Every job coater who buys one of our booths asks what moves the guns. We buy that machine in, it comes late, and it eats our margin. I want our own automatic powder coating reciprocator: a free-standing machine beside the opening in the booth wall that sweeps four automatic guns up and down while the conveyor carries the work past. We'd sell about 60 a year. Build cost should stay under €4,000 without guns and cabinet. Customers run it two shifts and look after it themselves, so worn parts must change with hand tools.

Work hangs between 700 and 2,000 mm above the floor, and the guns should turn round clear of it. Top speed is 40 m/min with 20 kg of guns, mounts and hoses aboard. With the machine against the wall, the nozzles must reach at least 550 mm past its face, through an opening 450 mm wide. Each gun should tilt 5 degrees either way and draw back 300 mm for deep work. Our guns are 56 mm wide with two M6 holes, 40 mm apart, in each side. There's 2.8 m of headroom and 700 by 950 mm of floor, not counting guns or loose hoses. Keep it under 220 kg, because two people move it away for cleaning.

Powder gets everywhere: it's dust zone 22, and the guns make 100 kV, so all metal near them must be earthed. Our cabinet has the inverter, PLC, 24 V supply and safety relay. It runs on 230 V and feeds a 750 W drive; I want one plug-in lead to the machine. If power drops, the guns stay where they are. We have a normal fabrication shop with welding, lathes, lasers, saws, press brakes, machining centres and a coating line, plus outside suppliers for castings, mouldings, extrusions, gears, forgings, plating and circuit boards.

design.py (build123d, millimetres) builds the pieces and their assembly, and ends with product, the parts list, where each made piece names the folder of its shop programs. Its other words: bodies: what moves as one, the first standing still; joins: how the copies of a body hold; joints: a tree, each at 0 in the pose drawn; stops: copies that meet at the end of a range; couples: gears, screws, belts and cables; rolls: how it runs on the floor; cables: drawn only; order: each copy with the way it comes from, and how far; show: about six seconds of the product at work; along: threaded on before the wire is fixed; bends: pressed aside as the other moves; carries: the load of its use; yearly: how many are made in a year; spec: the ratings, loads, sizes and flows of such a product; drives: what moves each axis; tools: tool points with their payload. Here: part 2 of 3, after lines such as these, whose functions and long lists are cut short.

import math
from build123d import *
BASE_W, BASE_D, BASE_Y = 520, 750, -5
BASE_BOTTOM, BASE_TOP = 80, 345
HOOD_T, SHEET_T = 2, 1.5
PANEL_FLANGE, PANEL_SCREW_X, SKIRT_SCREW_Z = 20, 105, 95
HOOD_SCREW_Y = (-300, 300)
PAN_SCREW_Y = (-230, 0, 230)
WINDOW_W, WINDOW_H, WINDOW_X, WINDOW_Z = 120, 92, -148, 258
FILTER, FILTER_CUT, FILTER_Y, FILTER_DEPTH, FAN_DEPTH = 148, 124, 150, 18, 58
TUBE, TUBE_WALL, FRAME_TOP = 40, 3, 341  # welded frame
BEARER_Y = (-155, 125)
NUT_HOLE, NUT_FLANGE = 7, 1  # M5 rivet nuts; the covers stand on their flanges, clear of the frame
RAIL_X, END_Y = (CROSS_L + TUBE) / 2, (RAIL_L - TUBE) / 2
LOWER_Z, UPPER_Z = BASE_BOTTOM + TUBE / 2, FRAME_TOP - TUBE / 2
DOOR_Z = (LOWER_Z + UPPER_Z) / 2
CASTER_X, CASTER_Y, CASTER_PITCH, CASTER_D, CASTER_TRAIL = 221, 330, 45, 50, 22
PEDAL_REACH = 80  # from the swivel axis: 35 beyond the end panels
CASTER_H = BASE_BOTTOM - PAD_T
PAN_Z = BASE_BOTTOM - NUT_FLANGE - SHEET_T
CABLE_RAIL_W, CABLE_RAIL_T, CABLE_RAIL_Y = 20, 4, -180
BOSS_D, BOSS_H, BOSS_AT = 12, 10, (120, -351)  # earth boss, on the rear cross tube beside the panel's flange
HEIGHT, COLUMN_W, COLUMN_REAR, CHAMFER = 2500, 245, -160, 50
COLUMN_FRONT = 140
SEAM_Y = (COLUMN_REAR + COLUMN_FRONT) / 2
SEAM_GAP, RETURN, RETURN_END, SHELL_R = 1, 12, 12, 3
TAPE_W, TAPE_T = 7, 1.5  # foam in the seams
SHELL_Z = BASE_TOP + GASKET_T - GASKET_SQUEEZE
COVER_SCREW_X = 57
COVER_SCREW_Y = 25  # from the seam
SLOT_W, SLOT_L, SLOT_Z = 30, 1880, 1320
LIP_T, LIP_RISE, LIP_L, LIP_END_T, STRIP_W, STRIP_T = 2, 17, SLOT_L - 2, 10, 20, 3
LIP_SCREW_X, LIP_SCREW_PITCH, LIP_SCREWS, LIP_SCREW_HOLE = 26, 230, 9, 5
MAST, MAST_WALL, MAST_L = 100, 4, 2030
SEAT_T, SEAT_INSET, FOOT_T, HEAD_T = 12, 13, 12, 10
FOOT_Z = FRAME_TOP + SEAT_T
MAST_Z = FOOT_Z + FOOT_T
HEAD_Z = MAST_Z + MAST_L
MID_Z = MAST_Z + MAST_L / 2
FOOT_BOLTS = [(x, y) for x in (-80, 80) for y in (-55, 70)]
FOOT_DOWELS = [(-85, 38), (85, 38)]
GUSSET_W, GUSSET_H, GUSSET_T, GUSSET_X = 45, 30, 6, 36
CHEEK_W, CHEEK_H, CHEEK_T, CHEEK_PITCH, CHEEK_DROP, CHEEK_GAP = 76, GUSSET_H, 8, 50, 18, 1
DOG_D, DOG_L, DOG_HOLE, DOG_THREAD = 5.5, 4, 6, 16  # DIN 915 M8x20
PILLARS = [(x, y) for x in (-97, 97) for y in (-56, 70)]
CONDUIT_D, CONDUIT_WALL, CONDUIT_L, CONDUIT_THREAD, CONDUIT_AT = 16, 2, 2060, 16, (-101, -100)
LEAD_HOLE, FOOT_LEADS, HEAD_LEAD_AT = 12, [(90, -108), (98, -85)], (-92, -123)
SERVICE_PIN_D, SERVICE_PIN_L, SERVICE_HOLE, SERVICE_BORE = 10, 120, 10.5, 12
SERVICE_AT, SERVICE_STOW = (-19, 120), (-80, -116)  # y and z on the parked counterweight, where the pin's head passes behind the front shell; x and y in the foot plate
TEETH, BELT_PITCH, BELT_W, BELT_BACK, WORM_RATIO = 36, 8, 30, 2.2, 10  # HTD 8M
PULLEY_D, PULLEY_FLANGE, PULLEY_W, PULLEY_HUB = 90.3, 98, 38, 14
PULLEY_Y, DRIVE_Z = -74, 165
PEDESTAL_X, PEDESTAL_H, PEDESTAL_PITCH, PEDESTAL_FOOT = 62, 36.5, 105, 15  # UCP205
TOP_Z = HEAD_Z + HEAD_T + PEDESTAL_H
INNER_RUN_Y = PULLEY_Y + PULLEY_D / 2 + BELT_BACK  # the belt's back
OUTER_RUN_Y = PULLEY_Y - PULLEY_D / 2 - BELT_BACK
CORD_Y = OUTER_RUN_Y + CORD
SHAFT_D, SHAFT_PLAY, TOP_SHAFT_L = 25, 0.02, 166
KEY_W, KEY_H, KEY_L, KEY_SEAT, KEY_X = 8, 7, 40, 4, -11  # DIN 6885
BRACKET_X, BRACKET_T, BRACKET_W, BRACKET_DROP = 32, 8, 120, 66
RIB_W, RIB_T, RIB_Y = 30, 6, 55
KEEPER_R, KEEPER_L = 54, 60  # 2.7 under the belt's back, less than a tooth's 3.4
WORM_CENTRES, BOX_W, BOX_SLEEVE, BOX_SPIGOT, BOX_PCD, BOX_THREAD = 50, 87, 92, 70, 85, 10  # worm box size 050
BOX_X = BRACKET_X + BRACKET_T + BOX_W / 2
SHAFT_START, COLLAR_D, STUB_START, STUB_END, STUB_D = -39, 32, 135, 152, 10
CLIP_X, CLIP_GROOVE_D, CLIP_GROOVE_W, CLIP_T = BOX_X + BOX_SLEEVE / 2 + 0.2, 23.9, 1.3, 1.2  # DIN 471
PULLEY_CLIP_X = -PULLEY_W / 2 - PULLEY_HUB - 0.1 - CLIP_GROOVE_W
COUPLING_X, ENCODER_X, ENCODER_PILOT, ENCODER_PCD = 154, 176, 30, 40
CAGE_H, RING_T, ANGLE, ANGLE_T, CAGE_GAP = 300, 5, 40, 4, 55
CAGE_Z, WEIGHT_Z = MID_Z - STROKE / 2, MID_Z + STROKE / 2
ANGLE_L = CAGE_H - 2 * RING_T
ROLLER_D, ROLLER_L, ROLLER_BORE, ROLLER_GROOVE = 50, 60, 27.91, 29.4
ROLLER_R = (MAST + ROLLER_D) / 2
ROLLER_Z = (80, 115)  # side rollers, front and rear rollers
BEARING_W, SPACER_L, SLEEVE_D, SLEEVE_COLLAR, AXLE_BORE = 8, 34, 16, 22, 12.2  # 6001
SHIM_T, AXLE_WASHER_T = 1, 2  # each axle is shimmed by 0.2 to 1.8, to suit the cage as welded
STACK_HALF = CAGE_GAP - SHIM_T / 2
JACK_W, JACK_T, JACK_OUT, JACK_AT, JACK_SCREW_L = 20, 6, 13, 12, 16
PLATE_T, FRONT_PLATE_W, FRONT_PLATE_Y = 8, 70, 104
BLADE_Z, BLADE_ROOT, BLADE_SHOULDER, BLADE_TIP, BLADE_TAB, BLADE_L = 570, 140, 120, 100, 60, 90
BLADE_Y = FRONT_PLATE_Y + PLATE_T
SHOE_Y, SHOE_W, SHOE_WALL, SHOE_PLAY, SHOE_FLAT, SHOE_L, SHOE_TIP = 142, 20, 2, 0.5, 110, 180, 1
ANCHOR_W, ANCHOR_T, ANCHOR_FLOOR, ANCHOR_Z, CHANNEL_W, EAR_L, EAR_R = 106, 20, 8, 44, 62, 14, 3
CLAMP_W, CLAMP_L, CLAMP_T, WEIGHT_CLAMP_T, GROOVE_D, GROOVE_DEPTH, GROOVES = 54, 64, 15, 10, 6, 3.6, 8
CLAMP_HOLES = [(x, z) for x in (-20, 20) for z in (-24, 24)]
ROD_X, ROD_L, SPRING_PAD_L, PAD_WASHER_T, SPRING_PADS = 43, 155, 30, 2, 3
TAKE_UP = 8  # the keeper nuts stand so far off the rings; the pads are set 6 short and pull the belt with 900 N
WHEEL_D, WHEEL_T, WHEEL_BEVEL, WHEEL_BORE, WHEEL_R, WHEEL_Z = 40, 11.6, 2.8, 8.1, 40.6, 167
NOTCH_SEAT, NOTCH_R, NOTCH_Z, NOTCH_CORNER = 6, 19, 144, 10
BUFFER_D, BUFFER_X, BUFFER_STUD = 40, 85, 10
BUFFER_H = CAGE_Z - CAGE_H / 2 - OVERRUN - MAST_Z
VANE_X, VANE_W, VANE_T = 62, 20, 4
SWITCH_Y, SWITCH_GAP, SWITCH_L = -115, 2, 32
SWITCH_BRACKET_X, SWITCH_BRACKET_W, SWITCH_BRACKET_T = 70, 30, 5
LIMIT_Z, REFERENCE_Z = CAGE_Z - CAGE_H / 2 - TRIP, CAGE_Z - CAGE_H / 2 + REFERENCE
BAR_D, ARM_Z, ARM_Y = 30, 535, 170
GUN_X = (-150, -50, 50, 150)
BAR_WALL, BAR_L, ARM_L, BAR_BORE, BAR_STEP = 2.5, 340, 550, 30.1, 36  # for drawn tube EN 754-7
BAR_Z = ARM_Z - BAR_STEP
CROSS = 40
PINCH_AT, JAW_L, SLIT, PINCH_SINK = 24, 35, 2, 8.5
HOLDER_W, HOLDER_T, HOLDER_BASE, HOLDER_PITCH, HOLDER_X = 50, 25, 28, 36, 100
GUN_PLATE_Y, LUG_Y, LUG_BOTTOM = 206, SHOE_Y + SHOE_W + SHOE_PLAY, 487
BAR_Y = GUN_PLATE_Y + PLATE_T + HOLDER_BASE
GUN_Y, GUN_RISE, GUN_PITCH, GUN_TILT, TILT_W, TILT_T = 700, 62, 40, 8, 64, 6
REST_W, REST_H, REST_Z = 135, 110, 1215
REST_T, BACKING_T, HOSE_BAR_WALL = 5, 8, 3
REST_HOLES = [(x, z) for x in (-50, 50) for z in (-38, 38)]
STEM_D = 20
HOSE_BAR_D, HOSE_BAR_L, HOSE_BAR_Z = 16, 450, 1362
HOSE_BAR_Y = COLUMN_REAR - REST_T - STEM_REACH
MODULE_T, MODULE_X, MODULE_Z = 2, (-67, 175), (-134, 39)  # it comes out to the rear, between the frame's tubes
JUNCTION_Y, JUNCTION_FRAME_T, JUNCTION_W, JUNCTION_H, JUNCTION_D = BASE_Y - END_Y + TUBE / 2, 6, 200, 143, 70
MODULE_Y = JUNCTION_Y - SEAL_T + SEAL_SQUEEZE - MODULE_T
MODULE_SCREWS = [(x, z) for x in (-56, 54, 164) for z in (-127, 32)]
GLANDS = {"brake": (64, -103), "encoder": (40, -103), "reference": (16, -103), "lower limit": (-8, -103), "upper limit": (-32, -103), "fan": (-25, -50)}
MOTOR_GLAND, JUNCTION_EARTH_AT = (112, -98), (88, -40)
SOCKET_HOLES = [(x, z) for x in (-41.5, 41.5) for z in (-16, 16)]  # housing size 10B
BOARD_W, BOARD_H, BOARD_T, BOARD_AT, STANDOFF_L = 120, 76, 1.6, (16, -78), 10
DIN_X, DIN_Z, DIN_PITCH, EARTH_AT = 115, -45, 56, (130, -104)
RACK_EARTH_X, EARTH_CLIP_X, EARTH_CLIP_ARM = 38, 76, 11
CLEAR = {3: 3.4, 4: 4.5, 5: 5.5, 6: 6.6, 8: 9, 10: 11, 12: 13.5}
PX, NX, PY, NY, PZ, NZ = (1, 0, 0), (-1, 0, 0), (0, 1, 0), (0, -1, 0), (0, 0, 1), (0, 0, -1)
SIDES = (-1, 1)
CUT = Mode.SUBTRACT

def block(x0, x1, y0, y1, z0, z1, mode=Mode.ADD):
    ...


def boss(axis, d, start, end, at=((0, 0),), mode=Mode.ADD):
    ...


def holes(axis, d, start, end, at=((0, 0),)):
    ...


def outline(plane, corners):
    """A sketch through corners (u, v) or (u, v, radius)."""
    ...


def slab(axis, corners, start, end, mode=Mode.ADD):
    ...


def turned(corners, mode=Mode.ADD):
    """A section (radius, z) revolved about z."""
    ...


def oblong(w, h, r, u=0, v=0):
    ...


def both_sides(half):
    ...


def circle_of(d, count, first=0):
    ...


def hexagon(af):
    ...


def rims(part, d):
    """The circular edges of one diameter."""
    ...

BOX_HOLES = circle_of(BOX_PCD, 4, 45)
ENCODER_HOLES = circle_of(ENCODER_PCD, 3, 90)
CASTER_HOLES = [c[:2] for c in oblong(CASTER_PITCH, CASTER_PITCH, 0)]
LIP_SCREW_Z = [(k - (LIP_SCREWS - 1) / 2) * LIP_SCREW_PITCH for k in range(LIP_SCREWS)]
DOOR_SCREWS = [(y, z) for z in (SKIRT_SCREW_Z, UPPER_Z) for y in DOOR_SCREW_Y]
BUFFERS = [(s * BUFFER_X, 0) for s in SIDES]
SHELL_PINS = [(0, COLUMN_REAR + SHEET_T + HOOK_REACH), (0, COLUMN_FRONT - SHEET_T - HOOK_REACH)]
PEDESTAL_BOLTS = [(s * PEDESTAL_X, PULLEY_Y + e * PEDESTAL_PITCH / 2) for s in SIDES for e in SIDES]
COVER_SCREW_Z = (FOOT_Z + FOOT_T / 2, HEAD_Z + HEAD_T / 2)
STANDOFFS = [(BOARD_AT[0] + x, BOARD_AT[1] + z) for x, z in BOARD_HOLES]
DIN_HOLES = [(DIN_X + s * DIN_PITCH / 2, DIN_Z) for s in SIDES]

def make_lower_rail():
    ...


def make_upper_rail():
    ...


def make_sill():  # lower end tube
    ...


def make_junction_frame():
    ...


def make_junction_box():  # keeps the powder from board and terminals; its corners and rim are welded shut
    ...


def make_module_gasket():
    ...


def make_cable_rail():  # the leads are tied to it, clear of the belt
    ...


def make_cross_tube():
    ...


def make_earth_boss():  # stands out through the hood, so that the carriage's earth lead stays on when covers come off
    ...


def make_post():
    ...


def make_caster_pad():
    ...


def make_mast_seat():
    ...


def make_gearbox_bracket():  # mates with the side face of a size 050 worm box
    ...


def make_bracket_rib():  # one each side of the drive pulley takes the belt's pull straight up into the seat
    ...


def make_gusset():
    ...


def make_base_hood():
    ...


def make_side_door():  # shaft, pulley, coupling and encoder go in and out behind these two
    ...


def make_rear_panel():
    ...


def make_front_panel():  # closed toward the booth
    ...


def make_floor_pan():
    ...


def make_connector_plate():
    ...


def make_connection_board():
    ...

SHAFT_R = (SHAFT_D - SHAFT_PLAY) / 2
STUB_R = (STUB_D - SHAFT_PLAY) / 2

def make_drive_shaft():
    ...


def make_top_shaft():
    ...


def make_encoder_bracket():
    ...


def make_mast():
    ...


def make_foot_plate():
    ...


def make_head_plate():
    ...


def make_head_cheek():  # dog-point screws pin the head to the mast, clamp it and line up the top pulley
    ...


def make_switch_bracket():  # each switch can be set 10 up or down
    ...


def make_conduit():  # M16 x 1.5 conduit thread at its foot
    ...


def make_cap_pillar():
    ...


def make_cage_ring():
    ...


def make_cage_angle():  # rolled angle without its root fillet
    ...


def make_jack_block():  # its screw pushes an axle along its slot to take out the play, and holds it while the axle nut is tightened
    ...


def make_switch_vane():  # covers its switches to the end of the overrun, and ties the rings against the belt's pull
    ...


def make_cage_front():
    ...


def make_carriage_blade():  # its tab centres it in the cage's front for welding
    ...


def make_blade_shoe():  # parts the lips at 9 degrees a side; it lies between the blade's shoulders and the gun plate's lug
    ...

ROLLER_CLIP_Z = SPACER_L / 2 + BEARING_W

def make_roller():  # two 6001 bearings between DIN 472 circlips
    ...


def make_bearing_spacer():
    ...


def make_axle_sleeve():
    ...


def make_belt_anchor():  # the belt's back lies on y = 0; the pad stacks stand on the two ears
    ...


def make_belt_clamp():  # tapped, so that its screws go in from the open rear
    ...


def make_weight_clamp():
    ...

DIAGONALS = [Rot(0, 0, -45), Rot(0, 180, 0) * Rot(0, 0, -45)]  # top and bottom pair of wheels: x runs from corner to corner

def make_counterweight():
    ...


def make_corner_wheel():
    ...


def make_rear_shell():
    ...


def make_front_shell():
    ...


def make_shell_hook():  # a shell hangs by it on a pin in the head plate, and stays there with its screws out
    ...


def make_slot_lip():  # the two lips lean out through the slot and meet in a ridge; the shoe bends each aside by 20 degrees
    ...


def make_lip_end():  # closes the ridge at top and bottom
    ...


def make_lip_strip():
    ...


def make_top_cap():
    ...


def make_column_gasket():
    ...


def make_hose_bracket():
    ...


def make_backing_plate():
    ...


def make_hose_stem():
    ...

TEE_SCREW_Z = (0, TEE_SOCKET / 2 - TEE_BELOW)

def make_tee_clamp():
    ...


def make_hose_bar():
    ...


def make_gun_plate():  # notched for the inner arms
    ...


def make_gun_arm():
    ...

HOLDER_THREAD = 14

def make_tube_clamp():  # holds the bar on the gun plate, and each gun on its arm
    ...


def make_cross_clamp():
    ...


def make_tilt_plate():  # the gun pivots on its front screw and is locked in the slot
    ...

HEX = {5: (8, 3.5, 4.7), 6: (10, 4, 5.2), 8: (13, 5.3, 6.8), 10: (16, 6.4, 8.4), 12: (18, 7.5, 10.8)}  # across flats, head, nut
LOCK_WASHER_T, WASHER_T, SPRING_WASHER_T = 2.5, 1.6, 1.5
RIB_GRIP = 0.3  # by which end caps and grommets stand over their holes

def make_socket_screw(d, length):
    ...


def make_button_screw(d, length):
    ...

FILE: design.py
def make_hex_bolt(d, length):
    with BuildPart() as part:
        boss("Z", d, -length, 0)
        slab("Z", hexagon(HEX[d][0]), 0, HEX[d][1])
    return part.part


def make_set_screw(d, length):
    with BuildPart() as part:
        boss("Z", d, -length, 0)
        slab("Z", hexagon(d / 2), -2, 0, CUT)
    return part.part


def make_dog_screw():
    with BuildPart() as part:
        boss("Z", DOG_D, -DOG_L, 0)
        boss("Z", 8, 0, DOG_THREAD)
        slab("Z", hexagon(4), DOG_THREAD - 4, DOG_THREAD, CUT)
    return part.part


NUT_THREAD = (-NUT_FLANGE - TUBE_WALL - 2, -12)


def make_rivet_nut():  # as set; its flange's face lies on z = 0
    r, inside, (start, end) = NUT_HOLE / 2, -NUT_FLANGE - TUBE_WALL, NUT_THREAD
    with BuildPart() as part:
        turned([(2.8, 0), (5, 0), (5, -NUT_FLANGE), (r, -NUT_FLANGE), (r, inside), (4.7, inside), (r, start), (r, end), (2.5, end), (2.5, start), (2.8, start)])
    return part.part


def make_nut(d, high=None, af=None, collar=0):
    af, high = af or HEX[d][0], high or HEX[d][2]
    with BuildPart() as part:
        slab("Z", hexagon(af), 0, high)
        if collar:
            boss("Z", af - 1, high, high + collar)
        holes("Z", d, 0, high + collar)
    return part.part


def make_ring(bore, d, high):
    with BuildPart() as part:
        boss("Z", d, 0, high)
        holes("Z", bore, 0, high)
    return part.part


def make_pin(d, z0, z1):
    with BuildPart() as part:
        boss("Z", d, z0, z1)
        chamfer(rims(part, d), 0.6)
    return part.part


def make_circlip(bore, d):
    with BuildPart() as part:
        boss("Z", d, 0, CLIP_T)
        holes("Z", bore, 0, CLIP_T)
        block(0, d, -2, 2, 0, CLIP_T, CUT)
    return part.part


def make_key():
    with BuildPart() as part:
        with BuildSketch(Plane.YZ):
            SlotOverall(KEY_L, KEY_W, rotation=90)
        extrude(amount=KEY_H)
    return part.part


def make_shoulder_screw(length):
    with BuildPart() as part:
        turned([(0, -11), (3, -11), (3, 0), (4, 0), (4, length), (6.5, length), (6.5, length + 5.5), (0, length + 5.5)])
        slab("Z", hexagon(4), length + 2, length + 5.5, CUT)
    return part.part


def make_service_pin():
    r = SERVICE_PIN_D / 2
    with BuildPart() as part:
        turned([(0, -SERVICE_PIN_L), (r - 1, -SERVICE_PIN_L), (r, 2 - SERVICE_PIN_L), (r, 0), (9, 0), (9, 4, 1), (0, 4)])
    return part.part


GLAND = {12: (15, 22, 6), 16: (19, 25, 9)}  # across flats, height, bore


def make_gland(d):
    af, high, bore = GLAND[d]
    with BuildPart() as part:
        turned([(0, -8), (d / 2, -8), (d / 2, 5.5), (af / 2 + 1, 5.5), (af / 2 + 1, high, 3), (0, high)])
        slab("Z", hexagon(af), 0, 3.5)
        holes("Z", bore, -8, high)
    return part.part


def filter_housing():
    """Grille and snap-in collar for a cut-out of 124; the filter mat in the collar is not drawn"""
    half = FILTER_CUT / 2 - 0.3
    slab("Z", oblong(FILTER, FILTER, 6), 0, 5)
    slab("Z", oblong(2 * half, 2 * half, 2), -FILTER_DEPTH, 0)
    slab("Y", both_sides([(half, -8), (half + 0.9, -SHEET_T - 0.2)]), -15, 15)
    block(1.5 - half, half - 1.5, 1.5 - half, half - 1.5, -FILTER_DEPTH, 3, CUT)
    with GridLocations(58, 10, 2, 11):
        Box(54, 6, 12, mode=CUT)


def make_exit_filter():
    with BuildPart() as part:
        filter_housing()
    return part.part


def make_filter_fan():  # its blades are not drawn
    with BuildPart() as part:
        filter_housing()
        slab("Z", oblong(122, 122, 2), -FAN_DEPTH, -FILTER_DEPTH)
        holes("Z", 112, -FAN_DEPTH, -FILTER_DEPTH)
        boss("Z", 45, -FAN_DEPTH, -FILTER_DEPTH - 4)
        with Locations((0, 0, 2 - FAN_DEPTH)), PolarLocations(39, 4):
            Box(38, 5, 4)
    return part.part


def make_end_cap(bore, d):  # three thin ribs bend in the tube's bore
    r = bore / 2 - 1
    with BuildPart() as part:
        turned([(0, 1), (r - 1.2, 1), (r - 1.2, -10), (r, -10), (r, 0), (d / 2, 0), (d / 2, 2.5, 1.5), (0, 2.5)])
        for z in (-3, -5.5, -8):
            turned([(r, z), (bore / 2 + RIB_GRIP, z), (bore / 2 + RIB_GRIP, z - 0.5), (r, z - 1.2)])
    return part.part


def make_cable_bush():
    r = LEAD_HOLE / 2 + RIB_GRIP
    with BuildPart() as part:
        turned([(2.5, -8), (r - 1, -8), (r, -6), (r, 0), (8, 0), (8, 2.5, 1.5), (2.5, 2.5)])
    return part.part


def make_caster_plate():
    with BuildPart() as part:
        slab("Z", oblong(60, 60, 6), -2.5, 0)
        holes("Z", CLEAR[6], -2.5, 0, CASTER_HOLES)
        turned([(0, -2.5), (19, -2.5), (19, -9, 2), (5, -9), (5, -14), (8, -14), (8, -16), (0, -16)])
    return part.part


CASTER_AXLE = (-CASTER_TRAIL, CASTER_D / 2 - CASTER_H)


def make_caster_fork():
    y, z = CASTER_AXLE
    with BuildPart() as part:
        boss("Z", 40, -13.9, -9.1)
        for s in SIDES:
            slab("X", [(14, -12), (y + 7, z - 8, 6), (y - 9, z - 8, 6), (y - 6, -12)], s * 11, s * 13.5)
            boss("X", 13, s * 13.5, s * 16, [CASTER_AXLE])
        slab("X", [(-15, -12), (-45, -12), (-PEDAL_REACH, -20), (-PEDAL_REACH, -22), (-45, -14), (-15, -14)], -11, 11)  # brake pedal
        boss("X", 8, -13.5, 13.5, [CASTER_AXLE])
        holes("Z", 10.1, -14, -9)
    return part.part


def make_caster_wheel():
    r = CASTER_D / 2
    with BuildPart() as part:
        half = [(4.05, 10.9), (9, 10.9), (10, 7), (r - 7, 7), (r - 6, 10), (r, 10, 3)]
        turned(half + [(c[0], -c[1], *c[2:]) for c in reversed(half)])
    return part.part


WORM = [(0, WORM_CENTRES)]


def make_gearbox_case():
    with BuildPart() as part:
        slab("X", oblong(120, 144, 14, 0, 12), -36, 36)
        boss("X", 100, -BOX_W / 2, BOX_W / 2)
        boss("X", BOX_SPIGOT - 0.04, -BOX_W / 2 - 2, BOX_W / 2 + 2)
        boss("Y", 56, -63, 70, WORM)
        boss("Y", 120, 70, 80, WORM)  # IEC 80 B14
        holes("X", 80, -14, 14)
        holes("X", 40.1, -BOX_W, BOX_W)
        holes("Y", 28, -30.1, 30.1, WORM)
        holes("Y", 19.1, -55, 80, WORM)
        holes("Y", 80, 76.5, 80, WORM)
        for s in SIDES:
            holes("X", 8, s * BOX_W / 2, s * (BOX_W / 2 - BOX_THREAD), BOX_HOLES)
    return part.part


def keyed_bore(axis, start, end):
    """Bore 25 H7 with a DIN 6885 keyway."""
    holes(axis, SHAFT_D, start, end)
    slab(axis, [(0, -KEY_W / 2), (15.8, -KEY_W / 2), (15.8, KEY_W / 2), (0, KEY_W / 2)], start, end, CUT)


def make_worm_wheel():
    with BuildPart() as part:
        Cylinder(20, BOX_SLEEVE)
        Cylinder(37, 27.8)
        Hole(SHAFT_D / 2)
        chamfer(rims(part, SHAFT_D), 1)
        keyed_bore("Z", -BOX_SLEEVE / 2, BOX_SLEEVE / 2)
    return part.part


def make_motor_stator():
    with BuildPart() as part:
        boss("Y", 80, 77, 80)
        boss("Y", 120, 80, 98)
        boss("Y", 138, 98, 272)
        boss("Y", 153, 252, 266)
        with Locations(Plane.XZ.offset(-175)), PolarLocations(72, 24):
            Box(12, 3, 140)
        slab("X", oblong(90, 90, 8, 170), -118, -55)  # terminal box
        boss("Y", 24, 103, 125, [(-98, 0)])
        holes("Y", 78, 112, 240)
        holes("Y", 19.1, 77, 272)
    return part.part


def make_motor_rotor():  # with worm, brake disc and fan
    with BuildPart() as part:
        boss("Y", 19, -54, 356)
        boss("Y", 25, -30, 30)
        boss("Y", 77.4, 128, 222)
        boss("Y", 76, 272.1, 279.9)
        boss("Y", 124, 332, 335)
        with Locations(Plane.XZ.offset(-344)), PolarLocations(35, 8):
            Box(54, 2, 20)
    return part.part


def make_motor_brake():
    with BuildPart() as part:
        boss("Y", 105, 280, 322)
        boss("Y", 10, 272, 280, circle_of(90, 3, 90))
        holes("Y", 30, 280, 322)
    return part.part


def make_fan_cowl():
    with BuildPart() as part:
        boss("Y", 156, 252, 372)
        holes("Y", 153, 252, 370.5)
        holes("Y", 10, 370, 372, circle_of(120, 18) + circle_of(90, 14) + circle_of(60, 10))
        holes("X", 10, -80, -60, [(300, 0)])
    return part.part


SET_SCREW_X = -(PULLEY_W + PULLEY_HUB) / 2


def make_pulley():
    half = PULLEY_W / 2
    with BuildPart() as part:
        with BuildSketch():
            Circle(PULLEY_D / 2)
            with PolarLocations(PULLEY_D / 2, TEETH):
                SlotOverall(2 * GROOVE_DEPTH, 5.4, mode=CUT)
        extrude(amount=half - 2, both=True)
        for e in SIDES:
            boss("Z", PULLEY_FLANGE, e * (half - 2), e * half)
        boss("Z", 60, -half - PULLEY_HUB, -half)
        Hole(SHAFT_D / 2)
        chamfer(rims(part, SHAFT_D), 1)
        keyed_bore("Z", -half - PULLEY_HUB, half)
        holes("X", 6, 0, 30, [(0, SET_SCREW_X)])
    return part.part


def make_belt():  # one open length whose tails meet inside the cage; its back without the teeth
    with BuildPart() as part:
        with BuildSketch(Plane.YZ):
            SlotCenterToCenter(TOP_Z - DRIVE_Z, PULLEY_D + 2 * BELT_BACK, rotation=90)
            SlotCenterToCenter(TOP_Z - DRIVE_Z, PULLEY_D, rotation=90, mode=CUT)
        extrude(amount=BELT_W / 2, both=True)
    return part.part


def make_pedestal_housing():
    foot = PEDESTAL_FOOT - PEDESTAL_H
    with BuildPart() as part:
        slab("Z", oblong(38, 140, 12), -PEDESTAL_H, foot)
        slab("X", both_sides([(39, foot), (34, 0)]), -12, 12)
        boss("X", 69, -12, 12)
        holes("X", 34, -12, 12)
        holes("X", 46.1, -4.05, 4.05)
        holes("Z", 13, -PEDESTAL_H, foot, [(0, e * PEDESTAL_PITCH / 2) for e in SIDES])
    return part.part


INSERT_SCREW_X = 16


def make_pedestal_insert():  # inner ring with its balls and set screw hole
    with BuildPart() as part:
        boss("X", 33.8, -14, 20)
        boss("X", 46, -4, 4)
        holes("X", SHAFT_D, -14, 20)
        holes("Z", 6, 0, 20, [(INSERT_SCREW_X, 0)])
    return part.part


def make_coupling():
    with BuildPart() as part:
        boss("X", 25, -15, 15)
        holes("X", STUB_D, -15, 0)
        holes("X", 8, 0, 15)
        for x, s in ((-3, 1), (0, -1), (3, 1)):
            block(x - 0.4, x + 0.4, -13, 13, -7 * s, 13 * s, CUT)
        holes("Z", 4, 0, 13, [(-10, 0), (10, 0)])
    return part.part


def make_encoder_case():
    with BuildPart() as part:
        boss("X", 50, 0, 36)
        boss("X", ENCODER_PILOT, -5, 0)
        boss("Z", 10, -30, 0, [(26, 0)])
        holes("X", 8.05, -5, 20)
        holes("X", 30, 14.9, 17.1)
        holes("X", 4, 0, 8, ENCODER_HOLES)
    return part.part


def make_encoder_shaft():
    with BuildPart() as part:
        boss("X", 8, -20, 19)
        boss("X", 28, 15, 17)
    return part.part


def make_buffer():
    with BuildPart() as part:
        turned([(0, -BUFFER_STUD), (4, -BUFFER_STUD), (4, 0), (BUFFER_D / 2, 0), (BUFFER_D / 2, BUFFER_H, 4), (0, BUFFER_H)])
    return part.part


def make_limit_switch():  # senses at z = 0
    with BuildPart() as part:
        turned([(0, 0), (6, 0), (6, SWITCH_L - 4), (4, SWITCH_L), (0, SWITCH_L)])
    return part.part


SOCKET_H, HOOD_H, HOOD_ENTRY = 29, 57, 34


def make_socket_housing():  # size 10B, with a locking lever at each end
    with BuildPart() as part:
        slab("Y", oblong(93, 43, 4), -4, 0)
        slab("Y", oblong(73, 43, 5), -SOCKET_H, -4)
        slab("Y", oblong(62, 33, 2), -SOCKET_H - 10, 10)  # contact insert
        for s in SIDES:
            for e in SIDES:
                slab("Z", [(s * 16, -12, 3), (s * 28, -10, 3), (s * 55, -41, 3), (s * 48, -48, 3), (s * 20, -42, 3)], e * 21.5, e * 23.5)
            boss("Z", 5, -21.5, 21.5, [(s * 49, -42)])
            boss("Z", 10, -10, 10, [(s * 49, -42)])
        holes("Y", CLEAR[4], -4, 0, SOCKET_HOLES)
    return part.part


def make_plug_hood():  # size 10B, side entry
    with BuildPart() as part:
        slab("Y", oblong(73, 43, 5), -HOOD_H, 0)
        fillet(part.faces().sort_by(Axis.Y)[0].edges(), 4)
        slab("Y", oblong(62.2, 33.2, 2), -10, 0, CUT)
        slab("X", [(y - HOOD_ENTRY, z) for y, z in hexagon(24)], 36, 42)
        boss("X", 21, 42, 56, [(-HOOD_ENTRY, 0)])
    return part.part


def make_din_rail():  # EN 60715, 35 x 7.5
    with BuildPart() as part:
        half = [(0, 13.5), (6.5, 13.5), (6.5, 17.5), (7.5, 17.5), (7.5, 12.5), (1, 12.5)]
        slab("X", half + [(y, -z) for y, z in reversed(half)], -36, 36)
        holes("Y", CLEAR[4], 0, 1, [(s * DIN_PITCH / 2, 0) for s in SIDES])
    return part.part


def make_terminal_block():  # U, V, W, earth and the motor's thermal protector
    with BuildPart() as part:
        half = [(7.5, 17.5), (6.5, 17.5), (6.5, 16), (4, 16), (4, 24), (30, 24), (45, 13)]
        slab("X", half + [(y, -z) for y, z in reversed(half)], -18, 18)
        holes("Y", 4, 36, 45, [(x, z) for x in range(-15, 16, 6) for z in (-8, 8)])
    return part.part


def make_earth_lug():
    with BuildPart() as part:
        boss("Z", 10, 0, 1)
        block(0, 12, -2.5, 2.5, 0, 1)
        boss("X", 5, 10, 20, [(0, 3)])
        holes("Z", 5.3, 0, 1)
    return part.part


def make_earth_clip():
    with BuildPart() as part:
        slab("Z", oblong(12, EARTH_CLIP_ARM + 6, 2, 0, EARTH_CLIP_ARM / 2 - 3), 0, 1)
        boss("X", 8, -6, 6, [(EARTH_CLIP_ARM, 4.2)])
        holes("X", 3, -6, 6, [(EARTH_CLIP_ARM, 4.2)])
        holes("Z", 5.3, 0, 1)
    return part.part


GUN_BACK, GUN_BODY, GUN_TIP, POWDER_Z, GUN_LEAD_Z = -70, -40, 310, -8, 14


def make_powder_gun():
    with BuildPart() as part:
        slab("Y", oblong(2 * HOLDER_BASE, 56, 10), GUN_BODY, 60)
        barrel = [(0, 60), (26, 60), (22, 90), (19, 235), (21, 235), (21, 280), (13, 288), (12, GUN_TIP, 6), (0, GUN_TIP)]
        revolve(outline(Plane.XY, barrel), Axis.Y)
        boss("Y", 12, GUN_BACK, GUN_BODY, [(0, POWDER_Z)])  # spigot for 11 mm powder hose
        boss("Y", 14, GUN_BACK, GUN_BODY, [(0, GUN_LEAD_Z)])
        holes("Y", 9, GUN_BACK, 80, [(0, POWDER_Z)])
        holes("Y", 10, 64, GUN_TIP - 8)
        block(-2, 2, GUN_TIP - 12, GUN_TIP, -15, 15, CUT)  # flat jet
        for s in SIDES:
            holes("X", 6, s * HOLDER_BASE, s * (HOLDER_BASE - HOLDER_THREAD), [(e * GUN_PITCH / 2, 0) for e in SIDES])
    return part.part


# ---------------------------------------------------------------- places
def facing(at, way):
    """A place whose z points this way: where a screw's head, a nut or a plug stands."""
    return Plane(at, x_dir=PY if way[0] else PX, z_dir=way).location


ABOUT_X, ABOUT_Y, ABOUT_Z = Rot(180, 0, 0), Rot(0, 180, 0), Rot(0, 0, 180)
KEY_UP = Plane((0, 0, 0), x_dir=PZ, z_dir=PX).location  # lays a shaft along x
BASE_ENDS = [Pos(0, BASE_Y), Pos(0, BASE_Y) * ABOUT_Z]
CASTERS = [Pos(s * CASTER_X, BASE_Y + e * CASTER_Y, CASTER_H) for e in SIDES for s in SIDES]
DRIVE, TOP = Pos(0, PULLEY_Y, DRIVE_Z), Pos(0, PULLEY_Y, TOP_Z)
MOTOR = DRIVE * Pos(BOX_X, 0, WORM_CENTRES)
PEDESTALS = [TOP * turn * Pos(PEDESTAL_X, 0) for turn in (ABOUT_Z, Location())]
MODULE, JUNCTION = Pos(WINDOW_X, MODULE_Y, WINDOW_Z), Pos(WINDOW_X, JUNCTION_Y + JUNCTION_FRAME_T, WINDOW_Z)
GLAND_PLACES = {name: JUNCTION * facing((x, JUNCTION_D, z), PY) for name, (x, z) in {**GLANDS, "motor": MOTOR_GLAND}.items()}
JUNCTION_STUD = JUNCTION * facing((JUNCTION_EARTH_AT[0], JUNCTION_D, JUNCTION_EARTH_AT[1]), NY)
EXIT, INLET = (end * facing((BASE_W / 2 + SHEET_T, FILTER_Y, DOOR_Z), PX) for end in BASE_ENDS)  # the air comes in at the rear, away from the booth
MAST_ENDS = [Pos(0, 0, MID_Z) * turn * Pos(0, 0, -MID_Z) for turn in (Location(), ABOUT_Y)]  # the upper buffers and limit are the lower ones turned over
SWITCHES = [end * Pos(0, SWITCH_Y, LIMIT_Z) for end in MAST_ENDS] + [Pos(0, SWITCH_Y, REFERENCE_Z)]
CAGE, COUNTER = Pos(0, 0, CAGE_Z), Pos(0, 0, WEIGHT_Z)
ROLLER_SIDES = [(PX, PY, ROLLER_Z[0]), (PY, PX, ROLLER_Z[1]), (NX, PY, ROLLER_Z[0]), (NY, PX, ROLLER_Z[1])]  # face of the mast, way of the axle, level
AXLES = [CAGE * facing(Vector(out) * ROLLER_R + (0, 0, e * z), along) for e in SIDES for out, along, z in ROLLER_SIDES]
AXLE_SEATS = [axle * turn * Pos(0, 0, STACK_HALF + shim + ANGLE_T) for axle in AXLES for turn, shim in ((Location(), SHIM_T), (ABOUT_X, 0))]
JACKS = [CAGE * Plane(Vector(out) * ROLLER_R + Vector(along) * (SHIM_T / 2 + s * CAGE_GAP) + (0, 0, e * z), x_dir=Vector(along) * -s, z_dir=out).location
         for out, along, z in ROLLER_SIDES[:2] for s in SIDES for e in SIDES]
JACK_SCREWS = [jack * Pos(JACK_AT, 0) for jack in JACKS]
AXLE_ENDS = [axle * turn for axle in AXLES for turn in (Location(), ABOUT_X)]
CAGE_ENDS = [CAGE * ABOUT_Y, CAGE]
ANCHORS = [end * Pos(0, OUTER_RUN_Y, ANCHOR_Z) for end in CAGE_ENDS]
RODS = [end * Pos(s * ROD_X, CORD_Y) for end in CAGE_ENDS for s in SIDES]
ROD_TIP, PAD_STEP = ANCHOR_Z - CLAMP_L / 2 + ROD_L, SPRING_PAD_L + PAD_WASHER_T
STACK_END = ANGLE_L / 2 - SPRING_PADS * PAD_STEP
WEIGHT_CLAMP = COUNTER * Pos(0, INNER_RUN_Y - BELT_BACK) * ABOUT_Z
WHEELS = [COUNTER * diagonal * facing((s * WHEEL_R, 0, WHEEL_Z), NY) for diagonal in DIAGONALS for s in SIDES]
SHELLS = [Pos(0, SEAM_Y), Pos(0, SEAM_Y) * ABOUT_Z]
LIPS = [Pos(0, COLUMN_FRONT - SHEET_T - LIP_T, SLOT_Z) * turn for turn in (ABOUT_Y, Location())]
GUNS = [(Pos(x, GUN_Y, ARM_Z), math.copysign(1, x)) for x in GUN_X]  # each with the side that its tilt plate is on
HOLDERS = [Plane((s * HOLDER_X, BAR_Y, BAR_Z), x_dir=PY, z_dir=PX).location for s in SIDES] + [gun * Plane((0, 0, 0), x_dir=(-s, 0, 0), z_dir=(0, -s, 0)).location for gun, s in GUNS]
CROSSES = [Pos(x, BAR_Y, BAR_Z + BAR_STEP / 2) for x in GUN_X]

# Rivet nuts as (tube, place, thickness of the covers on it): end panels, hood, floor pan, doors
RAIL_FACE = BASE_W / 2 - HOOD_T
FIXINGS = [(f"{tube}-{k}", end * place, t) for row in (
    [("Sill", facing((s * PANEL_SCREW_X, SHEET_T - BASE_D / 2, SKIRT_SCREW_Z), NY), SHEET_T) for s in SIDES],
    [("Lower rail", facing((RAIL_FACE, y, SKIRT_SCREW_Z), PX), HOOD_T) for y in HOOD_SCREW_Y],
    [("Lower rail", facing((RAIL_X, y, PAN_Z + SHEET_T), NZ), SHEET_T) for y in PAN_SCREW_Y],
    [("Upper rail" if z == UPPER_Z else "Lower rail", facing((RAIL_FACE, y, z), PX), HOOD_T + SHEET_T) for y, z in DOOR_SCREWS],
) for k, end in enumerate(BASE_ENDS, 1) for tube, place, t in row]
RIVET_NUTS, PANEL_SCREWS = [place for _, place, _ in FIXINGS], [place * Pos(0, 0, t) for _, place, t in FIXINGS]
COVER_SCREWS = ([half * place for half in SHELLS for z in COVER_SCREW_Z for s in SIDES
                 for place in (facing((s * COVER_SCREW_X, COLUMN_REAR - SEAM_Y, z), NY), facing((s * COLUMN_W / 2, -COVER_SCREW_Y, z), (s, 0, 0)))]
                + [facing((x, y, HEIGHT), PZ) for x, y in PILLARS])
CHEEK_SCREWS = [facing((s * MAST / 2, e * CHEEK_PITCH / 2, HEAD_Z - CHEEK_DROP), (s, 0, 0)) for s in SIDES for e in SIDES]
PINCH_SCREWS = ([holder * facing((PINCH_AT, HOLDER_W / 2 - PINCH_SINK, 0), PY) for holder in HOLDERS]
                + [cross * facing((0, CROSS / 2 - PINCH_SINK, -BAR_STEP / 2 - PINCH_AT), PY) for cross in CROSSES]
                + [cross * facing((CROSS / 2 - PINCH_SINK, 0, BAR_STEP / 2 + PINCH_AT), PX) for cross in CROSSES])
TILT_SCREWS = [gun * facing((s * (HOLDER_BASE + TILT_T), y, z), (s, 0, 0)) for gun, s in GUNS
               for y, z in [(0, e * HOLDER_PITCH / 2) for e in SIDES] + [(e * GUN_PITCH / 2, GUN_RISE) for e in SIDES]]
# Two lugs on the module's earth stud, one on the junction box's, one on the gun plate and one on the frame's boss; x runs along the lead.
EARTH_LUGS = ([MODULE * facing((EARTH_AT[0], MODULE_T + k, EARTH_AT[1]), PY) * Rot(0, 0, turn) for k, turn in enumerate((-90, 180))]
              + [JUNCTION_STUD * Pos(0, 0, SHEET_T) * Rot(0, 0, -90), facing((RACK_EARTH_X, GUN_PLATE_Y, BAR_Z), NY),
                 facing((*BOSS_AT, FRAME_TOP + BOSS_H), PZ) * ABOUT_Z])
EARTH_CLIP = facing((EARTH_CLIP_X, GUN_PLATE_Y, BAR_Z - EARTH_CLIP_ARM), NY)
TUBE_PLUGS = ([facing((x, y, ARM_Z), way) for x in GUN_X for y, way in ((ARM_Y, NY), (ARM_Y + ARM_L, PY))]
              + [facing((s * BAR_L / 2, BAR_Y, BAR_Z), (s, 0, 0)) for s in SIDES])

# The hoses rise from their wrap as one bundle, part, pass over the hose bar and hang down round both sides of the column.
WRAP = [(50, -419, 378), (45, -450, 225), (16, -516, 108), (-16, -550, 68), (-66, -575, 42), (-160, -575, 20), (-248, -500, 20), (-303, -348, 20), (-324, -160, 20), (-318, 50, 20), (-296, 330, 20)]
RISER = [(50, -420, 370), (45, -390, 530), (23, -350, 745), (11, -320, 965), (0, -303, 1125), (-2, -301, 1170)]
BRANCHES = {-1: [(-22, -300, 1208), (-55, -300, 1246), (-124, -304, 1302), (-189, -306, 1348), (-210, -260, 1379), (-162, -218, 1382), (-90, -212, 1351), (-31, -208, 1298), (-25, -208, 1215)],
            1: [(18, -300, 1212), (54, -300, 1258), (122, -304, 1316), (175, -306, 1354), (188, -260, 1379), (140, -218, 1383), (80, -212, 1358), (25, -208, 1305), (20, -208, 1215)]}
# Each branch is tied only to the hose bar and to the gun arms, and swings free between them; the points near each end are taken as fixed to it
CARRIED_HOSE = {-1: [(-146, -125, 590), (-152, 0, 568), (-152, 150, 590)], 1: [(160, -115, 630), (166, 10, 592), (156, 150, 592)]}
ARM_TIE_Y = 490
ON_BAR, BRANCH_STRAPS, RISER_STRAPS, WRAP_STRAPS = 4, (6,), (2, 4, 5), (0, 3, 7)  # points of these lines; no straps on the free lengths


def across(line, k):
    """A place square to a hose at one of its points; y leans toward the booth."""
    before, at, after = (Vector(line[min(max(n, 0), len(line) - 1)]) for n in (k - 1, k, k + 1))
    along = sum((leg.normalized() for leg in (at - before, after - at) if leg.length), Vector())
    side = Vector(along.Z, 0, -along.X) if abs(along.normalized().Y) < 0.7 else Vector(along.Y, -along.X, 0)
    return Plane(at, x_dir=side, z_dir=along).location


if __name__ == "__main__":
    lower_rail, upper_rail, sill, cross_tube, post = make_lower_rail(), make_upper_rail(), make_sill(), make_cross_tube(), make_post()
    caster_pad, caster_plate, caster_fork, caster_wheel = make_caster_pad(), make_caster_plate(), make_caster_fork(), make_caster_wheel()
    gusset, bracket_rib, head_cheek, switch_bracket, cap_pillar = make_gusset(), make_bracket_rib(), make_head_cheek(), make_switch_bracket(), make_cap_pillar()
    pulley, key, pedestal_housing, pedestal_insert = make_pulley(), make_key(), make_pedestal_housing(), make_pedestal_insert()
    cage_ring, cage_angle, roller, bearing_spacer = make_cage_ring(), make_cage_angle(), make_roller(), make_bearing_spacer()
    axle_sleeve, jack_block, switch_vane, belt_anchor, belt_clamp = make_axle_sleeve(), make_jack_block(), make_switch_vane(), make_belt_anchor(), make_belt_clamp()
    corner_wheel, shoulder_screw, buffer, limit_switch = make_corner_wheel(), make_shoulder_screw(2 * NOTCH_SEAT), make_buffer(), make_limit_switch()
    slot_lip, lip_strip, lip_end, shell_hook = make_slot_lip(), make_lip_strip(), make_lip_end(), make_shell_hook()
    gun_arm, tube_clamp, cross_clamp, tilt_plate, powder_gun = make_gun_arm(), make_tube_clamp(), make_cross_clamp(), make_tilt_plate(), make_powder_gun()
    inner_ring, outer_ring, roller_circlip = make_ring(12, 17.1, BEARING_W), make_ring(17.2, 28, BEARING_W), make_circlip(24, ROLLER_GROOVE)
    spring_pad, pad_washer = make_ring(8.5, 20, SPRING_PAD_L), make_ring(8.4, 24, PAD_WASHER_T)

    tube_plug, bar_plug, cable_bush = make_end_cap(BAR_D - 2 * BAR_WALL, BAR_D), make_end_cap(HOSE_BAR_D - 2 * HOSE_BAR_WALL, HOSE_BAR_D), make_cable_bush()
    side_door, rivet_nut, dog_screw, earth_lug = make_side_door(), make_rivet_nut(), make_dog_screw(), make_earth_lug()
    button = {size: make_button_screw(*size) for size in ((4, 8), (5, 8), (5, 10), (5, 16), (6, 10), (6, 16), (6, 20), (6, 25))}
    cap = {size: make_socket_screw(*size) for size in ((3, 6), (4, 8), (4, 10), (6, 20), (8, 12), (8, 20), (8, 30))}
    bolt = {size: make_hex_bolt(*size) for size in ((6, 20), (10, 30), (12, 30), (12, 140))}
    grub = {size: make_set_screw(*size) for size in ((4, 6), (6, 6), (6, 12), (6, JACK_SCREW_L))}
    nut5, thin6, nut8, thin8, switch_nut = make_nut(5), make_nut(6, 3), make_nut(8), make_nut(8, 4), make_nut(12, 4, 17)
    gland, gland_nut, earth_stud, shell_pin = make_gland(12), make_nut(12, 3, GLAND[12][0]), make_pin(5, 0, 16), make_pin(8, 0, 20)
    axle_shim, axle_washer, shaft_circlip = make_ring(AXLE_BORE, 18, SHIM_T), make_ring(13, 20, AXLE_WASHER_T), make_circlip(CLIP_GROOVE_D, 30)
    lock8, lock10, lock12 = make_nut(8, collar=2.4), make_nut(10, collar=3), make_nut(12, collar=3.6)
    washer6, washer8, lock_washer = make_ring(6.4, 14, SPRING_WASHER_T), make_ring(8.4, 16, WASHER_T), make_ring(8.7, 13.5, LOCK_WASHER_T)
    washer10, washer12, dowel, rod, standoff = make_ring(10.5, 20, 2), make_ring(13, 24, 2.5), make_pin(8, 0, 24), make_pin(8, -ROD_L, 0), make_ring(3, 4.2, STANDOFF_L)
    with BuildPart() as clinch_nut:
        turned([(2, -0.9), (2.7, -0.9), (2.7, 0), (3.95, 0), (3.95, 2), (2, 2)])
    with BuildPart() as seam_tape:
        Box(TAPE_W, TAPE_T, MAST_L - 2 * RETURN_END)

    assembly = Compound(children=[
        *[end * Pos(RAIL_X, 0, LOWER_Z) * lower_rail for end in BASE_ENDS],  # Lower rail
        *[end * Pos(RAIL_X, 0, UPPER_Z) * upper_rail for end in BASE_ENDS],  # Upper rail
        *[end * Pos(0, -END_Y, LOWER_Z) * sill for end in BASE_ENDS],  # Sill
        *[Pos(0, y, UPPER_Z) * cross_tube for y in (*BEARER_Y, BASE_Y + END_Y, BASE_Y - END_Y)],  # Cross tube
        JUNCTION * Pos(0, -JUNCTION_FRAME_T) * make_junction_frame(),  # Junction frame-1
        JUNCTION * make_junction_box(),  # Junction box-1
        Pos(*BOSS_AT, FRAME_TOP) * make_earth_boss(),  # Earth boss-1
        Pos(0, CABLE_RAIL_Y, LOWER_Z - CABLE_RAIL_T / 2) * make_cable_rail(),  # Cable rail-1
        *[end * Pos(RAIL_X, e * END_Y, (LOWER_Z + UPPER_Z) / 2) * post for end in BASE_ENDS for e in SIDES],  # Post
        *[place * caster_pad for place in CASTERS],  # Caster pad
        Pos(0, 0, FRAME_TOP) * make_mast_seat(),  # Mast seat-1
        DRIVE * Pos(BRACKET_X, 0) * make_gearbox_bracket(),  # Gearbox bracket-1
        *[DRIVE * Pos(BRACKET_X, e * RIB_Y) * bracket_rib for e in SIDES],  # Bracket rib
        *[turn * Pos(s * GUSSET_X, MAST / 2, MAST_Z) * gusset for turn in (Location(), ABOUT_Z) for s in SIDES],  # Gusset
        *[place * caster_plate for place in CASTERS],  # Caster plate
        *[place * caster_fork for place in CASTERS],  # Caster fork
        *[place * facing((0, *CASTER_AXLE), PX) * caster_wheel for place in CASTERS],  # Caster wheel
        *[place * facing((x, y, -2.5), NZ) * button[6, 10] for place in CASTERS for x, y in CASTER_HOLES],  # Caster screw
        Pos(0, 0, BASE_TOP) * make_base_hood(),  # Base hood-1
        *[end * Pos(BASE_W / 2, 0, DOOR_Z) * side_door for end in BASE_ENDS],  # Side door
        EXIT * make_exit_filter(),  # Exit filter-1
        INLET * make_filter_fan(),  # Filter fan-1
        BASE_ENDS[0] * Pos(0, -BASE_D / 2, BASE_BOTTOM) * make_rear_panel(),  # Rear panel-1
        BASE_ENDS[1] * Pos(0, -BASE_D / 2, BASE_BOTTOM) * make_front_panel(),  # Front panel-1
        Pos(0, BASE_Y, PAN_Z) * make_floor_pan(),  # Floor pan-1
        *[place * rivet_nut for place in RIVET_NUTS],  # Rivet nut
        *[place * button[5, 16] for place in PANEL_SCREWS],  # Panel screw

        DRIVE * Pos(BOX_X, 0) * make_gearbox_case(),  # Gearbox case-1
        DRIVE * Pos(BOX_X, 0) * KEY_UP * make_worm_wheel(),  # Worm wheel-1
        MOTOR * make_motor_stator(),  # Motor stator-1
        MOTOR * make_motor_rotor(),  # Motor rotor-1
        MOTOR * make_motor_brake(),  # Motor brake-1
        MOTOR * make_fan_cowl(),  # Fan cowl-1
        *[DRIVE * facing((BRACKET_X, y, z), NX) * lock_washer for y, z in BOX_HOLES],  # Lock washer
        *[DRIVE * facing((BRACKET_X - LOCK_WASHER_T, y, z), NX) * cap[8, 20] for y, z in BOX_HOLES],  # Gearbox screw
        DRIVE * KEY_UP * make_drive_shaft(),  # Drive shaft-1
        TOP * KEY_UP * make_top_shaft(),  # Top shaft-1
        *[shaft * Pos(x, 0, SHAFT_D / 2 - KEY_SEAT) * KEY_UP * key for shaft, x in ((DRIVE, BOX_X), (DRIVE, KEY_X), (TOP, KEY_X))],  # Key
        *[shaft * KEY_UP * pulley for shaft in (DRIVE, TOP)],  # Pulley
        *[shaft * Pos(SET_SCREW_X, 0, SHAFT_D / 2 - KEY_SEAT + KEY_H + 12) * grub[6, 12] for shaft in (DRIVE, TOP)],  # Pulley set screw
        *[DRIVE * Pos(x, 0) * KEY_UP * shaft_circlip for x in (CLIP_X, PULLEY_CLIP_X)],  # Shaft circlip
        DRIVE * facing((BRACKET_X, 0, -KEEPER_R), NX) * make_shoulder_screw(KEEPER_L),  # Belt keeper-1
        Pos(0, PULLEY_Y, (DRIVE_Z + TOP_Z) / 2) * make_belt(),  # Belt-1
        DRIVE * Pos(COUPLING_X, 0) * make_coupling(),  # Coupling-1
        *[DRIVE * Pos(COUPLING_X + x, 0, r + 6) * grub[4, 6] for x, r in ((-10, STUB_R), (10, 4))],  # Coupling set screw
        DRIVE * Pos(BOX_X + BOX_W / 2, 0) * make_encoder_bracket(),  # Encoder bracket-1
        *[DRIVE * facing((BOX_X + BOX_W / 2 + MODULE_T, y, z), PX) * washer8 for y, z in BOX_HOLES[:2]],  # Bracket washer
        *[DRIVE * facing((BOX_X + BOX_W / 2 + MODULE_T + WASHER_T, y, z), PX) * cap[8, 12] for y, z in BOX_HOLES[:2]],  # Bracket screw
        DRIVE * Pos(ENCODER_X, 0) * make_encoder_case(),  # Encoder case-1
        DRIVE * Pos(ENCODER_X, 0) * make_encoder_shaft(),  # Encoder shaft-1
        *[DRIVE * facing((ENCODER_X - MODULE_T, y, z), NX) * cap[4, 8] for y, z in ENCODER_HOLES],  # Screw M4x8

        MODULE * make_connector_plate(),  # Connector plate-1
        MODULE * Pos(0, MODULE_T) * make_module_gasket(),  # Module gasket-1
        *[GLAND_PLACES[name] * gland for name in GLANDS],  # Cable gland
        *[GLAND_PLACES[name] * facing((0, 0, -SHEET_T), NZ) * gland_nut for name in GLANDS],  # Gland nut
        GLAND_PLACES["motor"] * make_gland(16),  # Motor gland-1
        GLAND_PLACES["motor"] * facing((0, 0, -SHEET_T), NZ) * make_nut(16, 3, GLAND[16][0]),  # Motor gland nut-1
        *[MODULE * facing((x, MODULE_T, z), PY) * clinch_nut.part for x, z in SOCKET_HOLES],  # Clinch nut
        *[MODULE * facing((x, 0, z), NY) * clinch_nut.part for x, z in DIN_HOLES],  # Clinch nut
        *[MODULE * facing((x, 0, z), PY) * standoff for x, z in STANDOFFS],  # Standoff
        *[place * earth_stud for place in (MODULE * facing((EARTH_AT[0], 0, EARTH_AT[1]), PY), JUNCTION_STUD)],  # Earth stud
        *[place * earth_lug for place in EARTH_LUGS],  # Earth lug
        *[place * Pos(0, 0, 1) * nut5 for place in EARTH_LUGS[1:3]],  # Earth nut
        EARTH_CLIP * make_earth_clip(),  # Cable clip-1
        *[place * Pos(0, 0, 1) * button[5, 8] for place in (EARTH_LUGS[3], EARTH_CLIP, EARTH_LUGS[4])],  # Earth screw
        *[MODULE * facing((x, 0, z), NY) * button[5, 10] for x, z in MODULE_SCREWS],  # Module screw
        MODULE * make_socket_housing(),  # Socket housing-1
        MODULE * Pos(0, -SOCKET_H) * make_plug_hood(),  # Plug hood-1
        *[MODULE * facing((x, -4, z), NY) * cap[4, 10] for x, z in SOCKET_HOLES],  # Socket screw
        MODULE * facing((BOARD_AT[0], STANDOFF_L, BOARD_AT[1]), PY) * ABOUT_Z * make_connection_board(),  # Connection board-1
        *[MODULE * facing((x, STANDOFF_L + BOARD_T, z), PY) * cap[3, 6] for x, z in STANDOFFS],  # Board screw
        MODULE * Pos(DIN_X, MODULE_T, DIN_Z) * make_din_rail(),  # Terminal rail-1
        MODULE * Pos(DIN_X, MODULE_T, DIN_Z) * make_terminal_block(),  # Terminal block-1
        *[MODULE * facing((x, MODULE_T + 1, z), PY) * cap[4, 8] for x, z in DIN_HOLES],  # Screw M4x8

        Pos(0, 0, MID_Z) * make_mast(),  # Mast-1
        Pos(0, 0, FOOT_Z) * make_foot_plate(),  # Foot plate-1
        *[Pos(x, y, FRAME_TOP) * dowel for x, y in FOOT_DOWELS],  # Foot dowel
        *[Pos(x, y, MAST_Z) * washer12 for x, y in FOOT_BOLTS],  # Foot washer
        *[Pos(x, y, MAST_Z + 2.5) * bolt[12, 30] for x, y in FOOT_BOLTS],  # Foot bolt
        Pos(0, 0, HEAD_Z) * make_head_plate(),  # Head plate-1
        *[turn * Pos(MAST / 2 + CHEEK_GAP, 0, HEAD_Z) * head_cheek for turn in (ABOUT_Z, Location())],  # Head cheek
        *[place * dog_screw for place in CHEEK_SCREWS],  # Cheek screw
        *[place * Pos(0, 0, CHEEK_GAP + CHEEK_T) * thin8 for place in CHEEK_SCREWS],  # Cheek nut
        *[place * pedestal_housing for place in PEDESTALS],  # Pedestal housing
        *[place * pedestal_insert for place in PEDESTALS],  # Pedestal insert
        *[place * Pos(INSERT_SCREW_X, 0, SHAFT_R + 6) * grub[6, 6] for place in PEDESTALS],  # Set screw
        *[Pos(x, y, HEAD_Z + HEAD_T + PEDESTAL_FOOT) * washer10 for x, y in PEDESTAL_BOLTS],  # Pedestal washer
        *[Pos(x, y, HEAD_Z + HEAD_T + PEDESTAL_FOOT + 2) * bolt[10, 30] for x, y in PEDESTAL_BOLTS],  # Bolt M10
        *[end * Pos(x, y, MAST_Z) * buffer for end in MAST_ENDS for x, y in BUFFERS],  # Buffer
        *[end * Pos(SWITCH_BRACKET_X, SWITCH_Y, MAST_Z) * switch_bracket for end in MAST_ENDS],  # Switch bracket
        *[place * facing((VANE_X + SWITCH_GAP, 0, 0), PX) * limit_switch for place in SWITCHES[:2]],  # Limit switch
        SWITCHES[2] * facing((VANE_X + SWITCH_GAP, 0, 0), PX) * limit_switch,  # Reference sensor-1
        *[place * facing((SWITCH_BRACKET_X + x, 0, 0), way) * switch_nut for place in SWITCHES for x, way in ((0, NX), (SWITCH_BRACKET_T, PX))],  # Switch nut
        Pos(*SERVICE_STOW, MAST_Z) * make_service_pin(),  # Service pin-1
        Pos(*CONDUIT_AT, FOOT_Z) * make_conduit(),  # Conduit-1
        *[Pos(*at, z) * cable_bush for at, z in (*[(at, MAST_Z) for at in FOOT_LEADS], (HEAD_LEAD_AT, HEAD_Z + HEAD_T), (CONDUIT_AT, FOOT_Z + CONDUIT_L))],  # Cable bush

        *[end * Pos(0, 0, ANGLE_L / 2) * cage_ring for end in CAGE_ENDS],  # Cage ring
        *[CAGE * Pos(SHIM_T / 2, SHIM_T / 2) * turn * Pos(CAGE_GAP, CAGE_GAP) * cage_angle for turn in (Location(), ABOUT_X, ABOUT_Y, ABOUT_Z)],  # Cage angle
        *[end * Pos(VANE_T / 2 - VANE_X, SWITCH_Y) * switch_vane for end in CAGE_ENDS],  # Switch vane
        CAGE * Pos(0, FRONT_PLATE_Y) * make_cage_front(),  # Cage front-1
        Pos(0, BLADE_Y, BLADE_Z) * make_carriage_blade(),  # Carriage blade-1
        Pos(0, SHOE_Y, BLADE_Z) * make_blade_shoe(),  # Blade shoe-1
        *[axle * roller for axle in AXLES],  # Roller
        *[axle * Pos(0, 0, -SPACER_L / 2) * bearing_spacer for axle in AXLES],  # Bearing spacer
        *[end * Pos(0, 0, SPACER_L / 2) * inner_ring for end in AXLE_ENDS],  # Bearing inner ring
        *[end * Pos(0, 0, SPACER_L / 2) * outer_ring for end in AXLE_ENDS],  # Bearing outer ring
        *[end * Pos(0, 0, ROLLER_CLIP_Z) * roller_circlip for end in AXLE_ENDS],  # Roller circlip
        *[end * facing((0, 0, STACK_HALF), NZ) * axle_sleeve for end in AXLE_ENDS],  # Axle sleeve
        *[axle * Pos(0, 0, STACK_HALF) * axle_shim for axle in AXLES],  # Axle shim
        *[seat * axle_washer for seat in AXLE_SEATS],  # Axle washer
        *[seat * Pos(0, 0, AXLE_WASHER_T) * bolt[12, 140] for seat in AXLE_SEATS[::2]],  # Axle bolt
        *[seat * Pos(0, 0, AXLE_WASHER_T) * lock12 for seat in AXLE_SEATS[1::2]],  # Axle nut
        *[place * Pos(0, 0, JACK_OUT) * jack_block for place in JACKS],  # Jack block
        *[place * Pos(0, 0, SLEEVE_D / 2 + JACK_SCREW_L) * grub[6, JACK_SCREW_L] for place in JACK_SCREWS],  # Jack screw
        *[place * Pos(0, 0, JACK_OUT + JACK_T) * thin6 for place in JACK_SCREWS],  # Jack nut
        *[place * belt_anchor for place in ANCHORS],  # Belt anchor
        *[place * Pos(0, BELT_BACK) * belt_clamp for place in ANCHORS],  # Belt clamp
        *[place * facing((x, -ANCHOR_FLOOR, z), NY) * button[6, 25] for place in ANCHORS for x, z in CLAMP_HOLES],  # Clamp screw
        *[place * Pos(0, 0, ROD_TIP) * rod for place in RODS],  # Tension bolt
        *[place * facing((0, 0, ANGLE_L / 2 - k * PAD_STEP), NZ) * spring_pad for place in RODS for k in range(SPRING_PADS)],  # Tension pad
        *[place * Pos(0, 0, ANGLE_L / 2 - (k + 1) * PAD_STEP) * pad_washer for place in RODS for k in range(SPRING_PADS)],  # Pad washer
        *[place * facing((0, 0, STACK_END), NZ) * nut8 for place in RODS],  # Tension nut
        *[place * facing((0, 0, z), way) * thin8 for place in RODS for z, way in ((ANCHOR_Z - CLAMP_L / 2 + EAR_L, PZ), (STACK_END - HEX[8][2], NZ))],  # Lock nut
        *[place * Pos(0, 0, CAGE_H / 2 + TAKE_UP) * lock8 for place in RODS],  # Keeper nut
        COUNTER * make_counterweight(),  # Counterweight-1
        WEIGHT_CLAMP * make_weight_clamp(),  # Weight clamp-1
        *[WEIGHT_CLAMP * facing((x, WEIGHT_CLAMP_T, z), PY) * button[6, 20] for x, z in CLAMP_HOLES],  # Weight clamp screw
        *[place * corner_wheel for place in WHEELS],  # Corner wheel
        *[place * Pos(0, 0, -NOTCH_SEAT) * shoulder_screw for place in WHEELS],  # Shoulder screw

        Pos(0, 0, BASE_TOP) * make_column_gasket(),  # Column gasket-1
        SHELLS[0] * Pos(0, 0, SHELL_Z) * make_rear_shell(),  # Rear shell-1
        SHELLS[1] * Pos(0, 0, SHELL_Z) * make_front_shell(),  # Front shell-1
        *[half * Pos(0, COLUMN_REAR - SEAM_Y + SHEET_T, HEAD_Z + HEAD_T) * shell_hook for half in SHELLS],  # Shell hook
        *[Pos(x, y, HEAD_Z) * shell_pin for x, y in SHELL_PINS],  # Shell pin
        *[Pos(s * (COLUMN_W / 2 - RETURN + TAPE_W / 2), SEAM_Y + (TAPE_T - SEAM_GAP) / 2, MID_Z) * seam_tape.part for s in SIDES],  # Seam tape
        *[place * slot_lip for place in LIPS],  # Slot lip
        *[place * Pos(LIP_SCREW_X, -STRIP_T) * lip_strip for place in LIPS],  # Lip strip
        *[place * facing((LIP_SCREW_X, LIP_T + SHEET_T, z), PY) * button[4, 8] for place in LIPS for z in LIP_SCREW_Z],  # Lip screw
        *[place * Pos(0, 0, -LIP_L / 2) * lip_end for place in LIPS],  # Lip end
        *[Pos(x, y, HEAD_Z + HEAD_T) * cap_pillar for x, y in PILLARS],  # Cap pillar
        Pos(0, 0, HEIGHT - SHEET_T) * make_top_cap(),  # Top cap-1
        *[place * button[5, 10] for place in COVER_SCREWS],  # Cover screw

        Pos(0, COLUMN_REAR - REST_T, REST_Z) * make_hose_bracket(),  # Hose bracket-1
        Pos(0, COLUMN_REAR + SHEET_T, REST_Z) * make_backing_plate(),  # Backing plate-1
        *[facing((x, COLUMN_REAR - REST_T, REST_Z + z), NY) * button[6, 16] for x, z in REST_HOLES],  # Hose bracket screw
        Pos(0, COLUMN_REAR - REST_T, REST_Z) * make_hose_stem(),  # Hose stem-1
        Pos(0, HOSE_BAR_Y, HOSE_BAR_Z) * make_tee_clamp(),  # Tee clamp-1
        Pos(0, HOSE_BAR_Y, HOSE_BAR_Z) * make_hose_bar(),  # Hose bar-1
        *[facing((0, HOSE_BAR_Y + d / 2 + 6, HOSE_BAR_Z + z), PY) * grub[6, 6] for d, z in zip((HOSE_BAR_D, STEM_D), TEE_SCREW_Z)],  # Set screw
        *[facing((s * HOSE_BAR_L / 2, HOSE_BAR_Y, HOSE_BAR_Z), (s, 0, 0)) * bar_plug for s in SIDES],  # Bar end cap

        Pos(0, GUN_PLATE_Y, BAR_Z) * make_gun_plate(),  # Gun plate-1
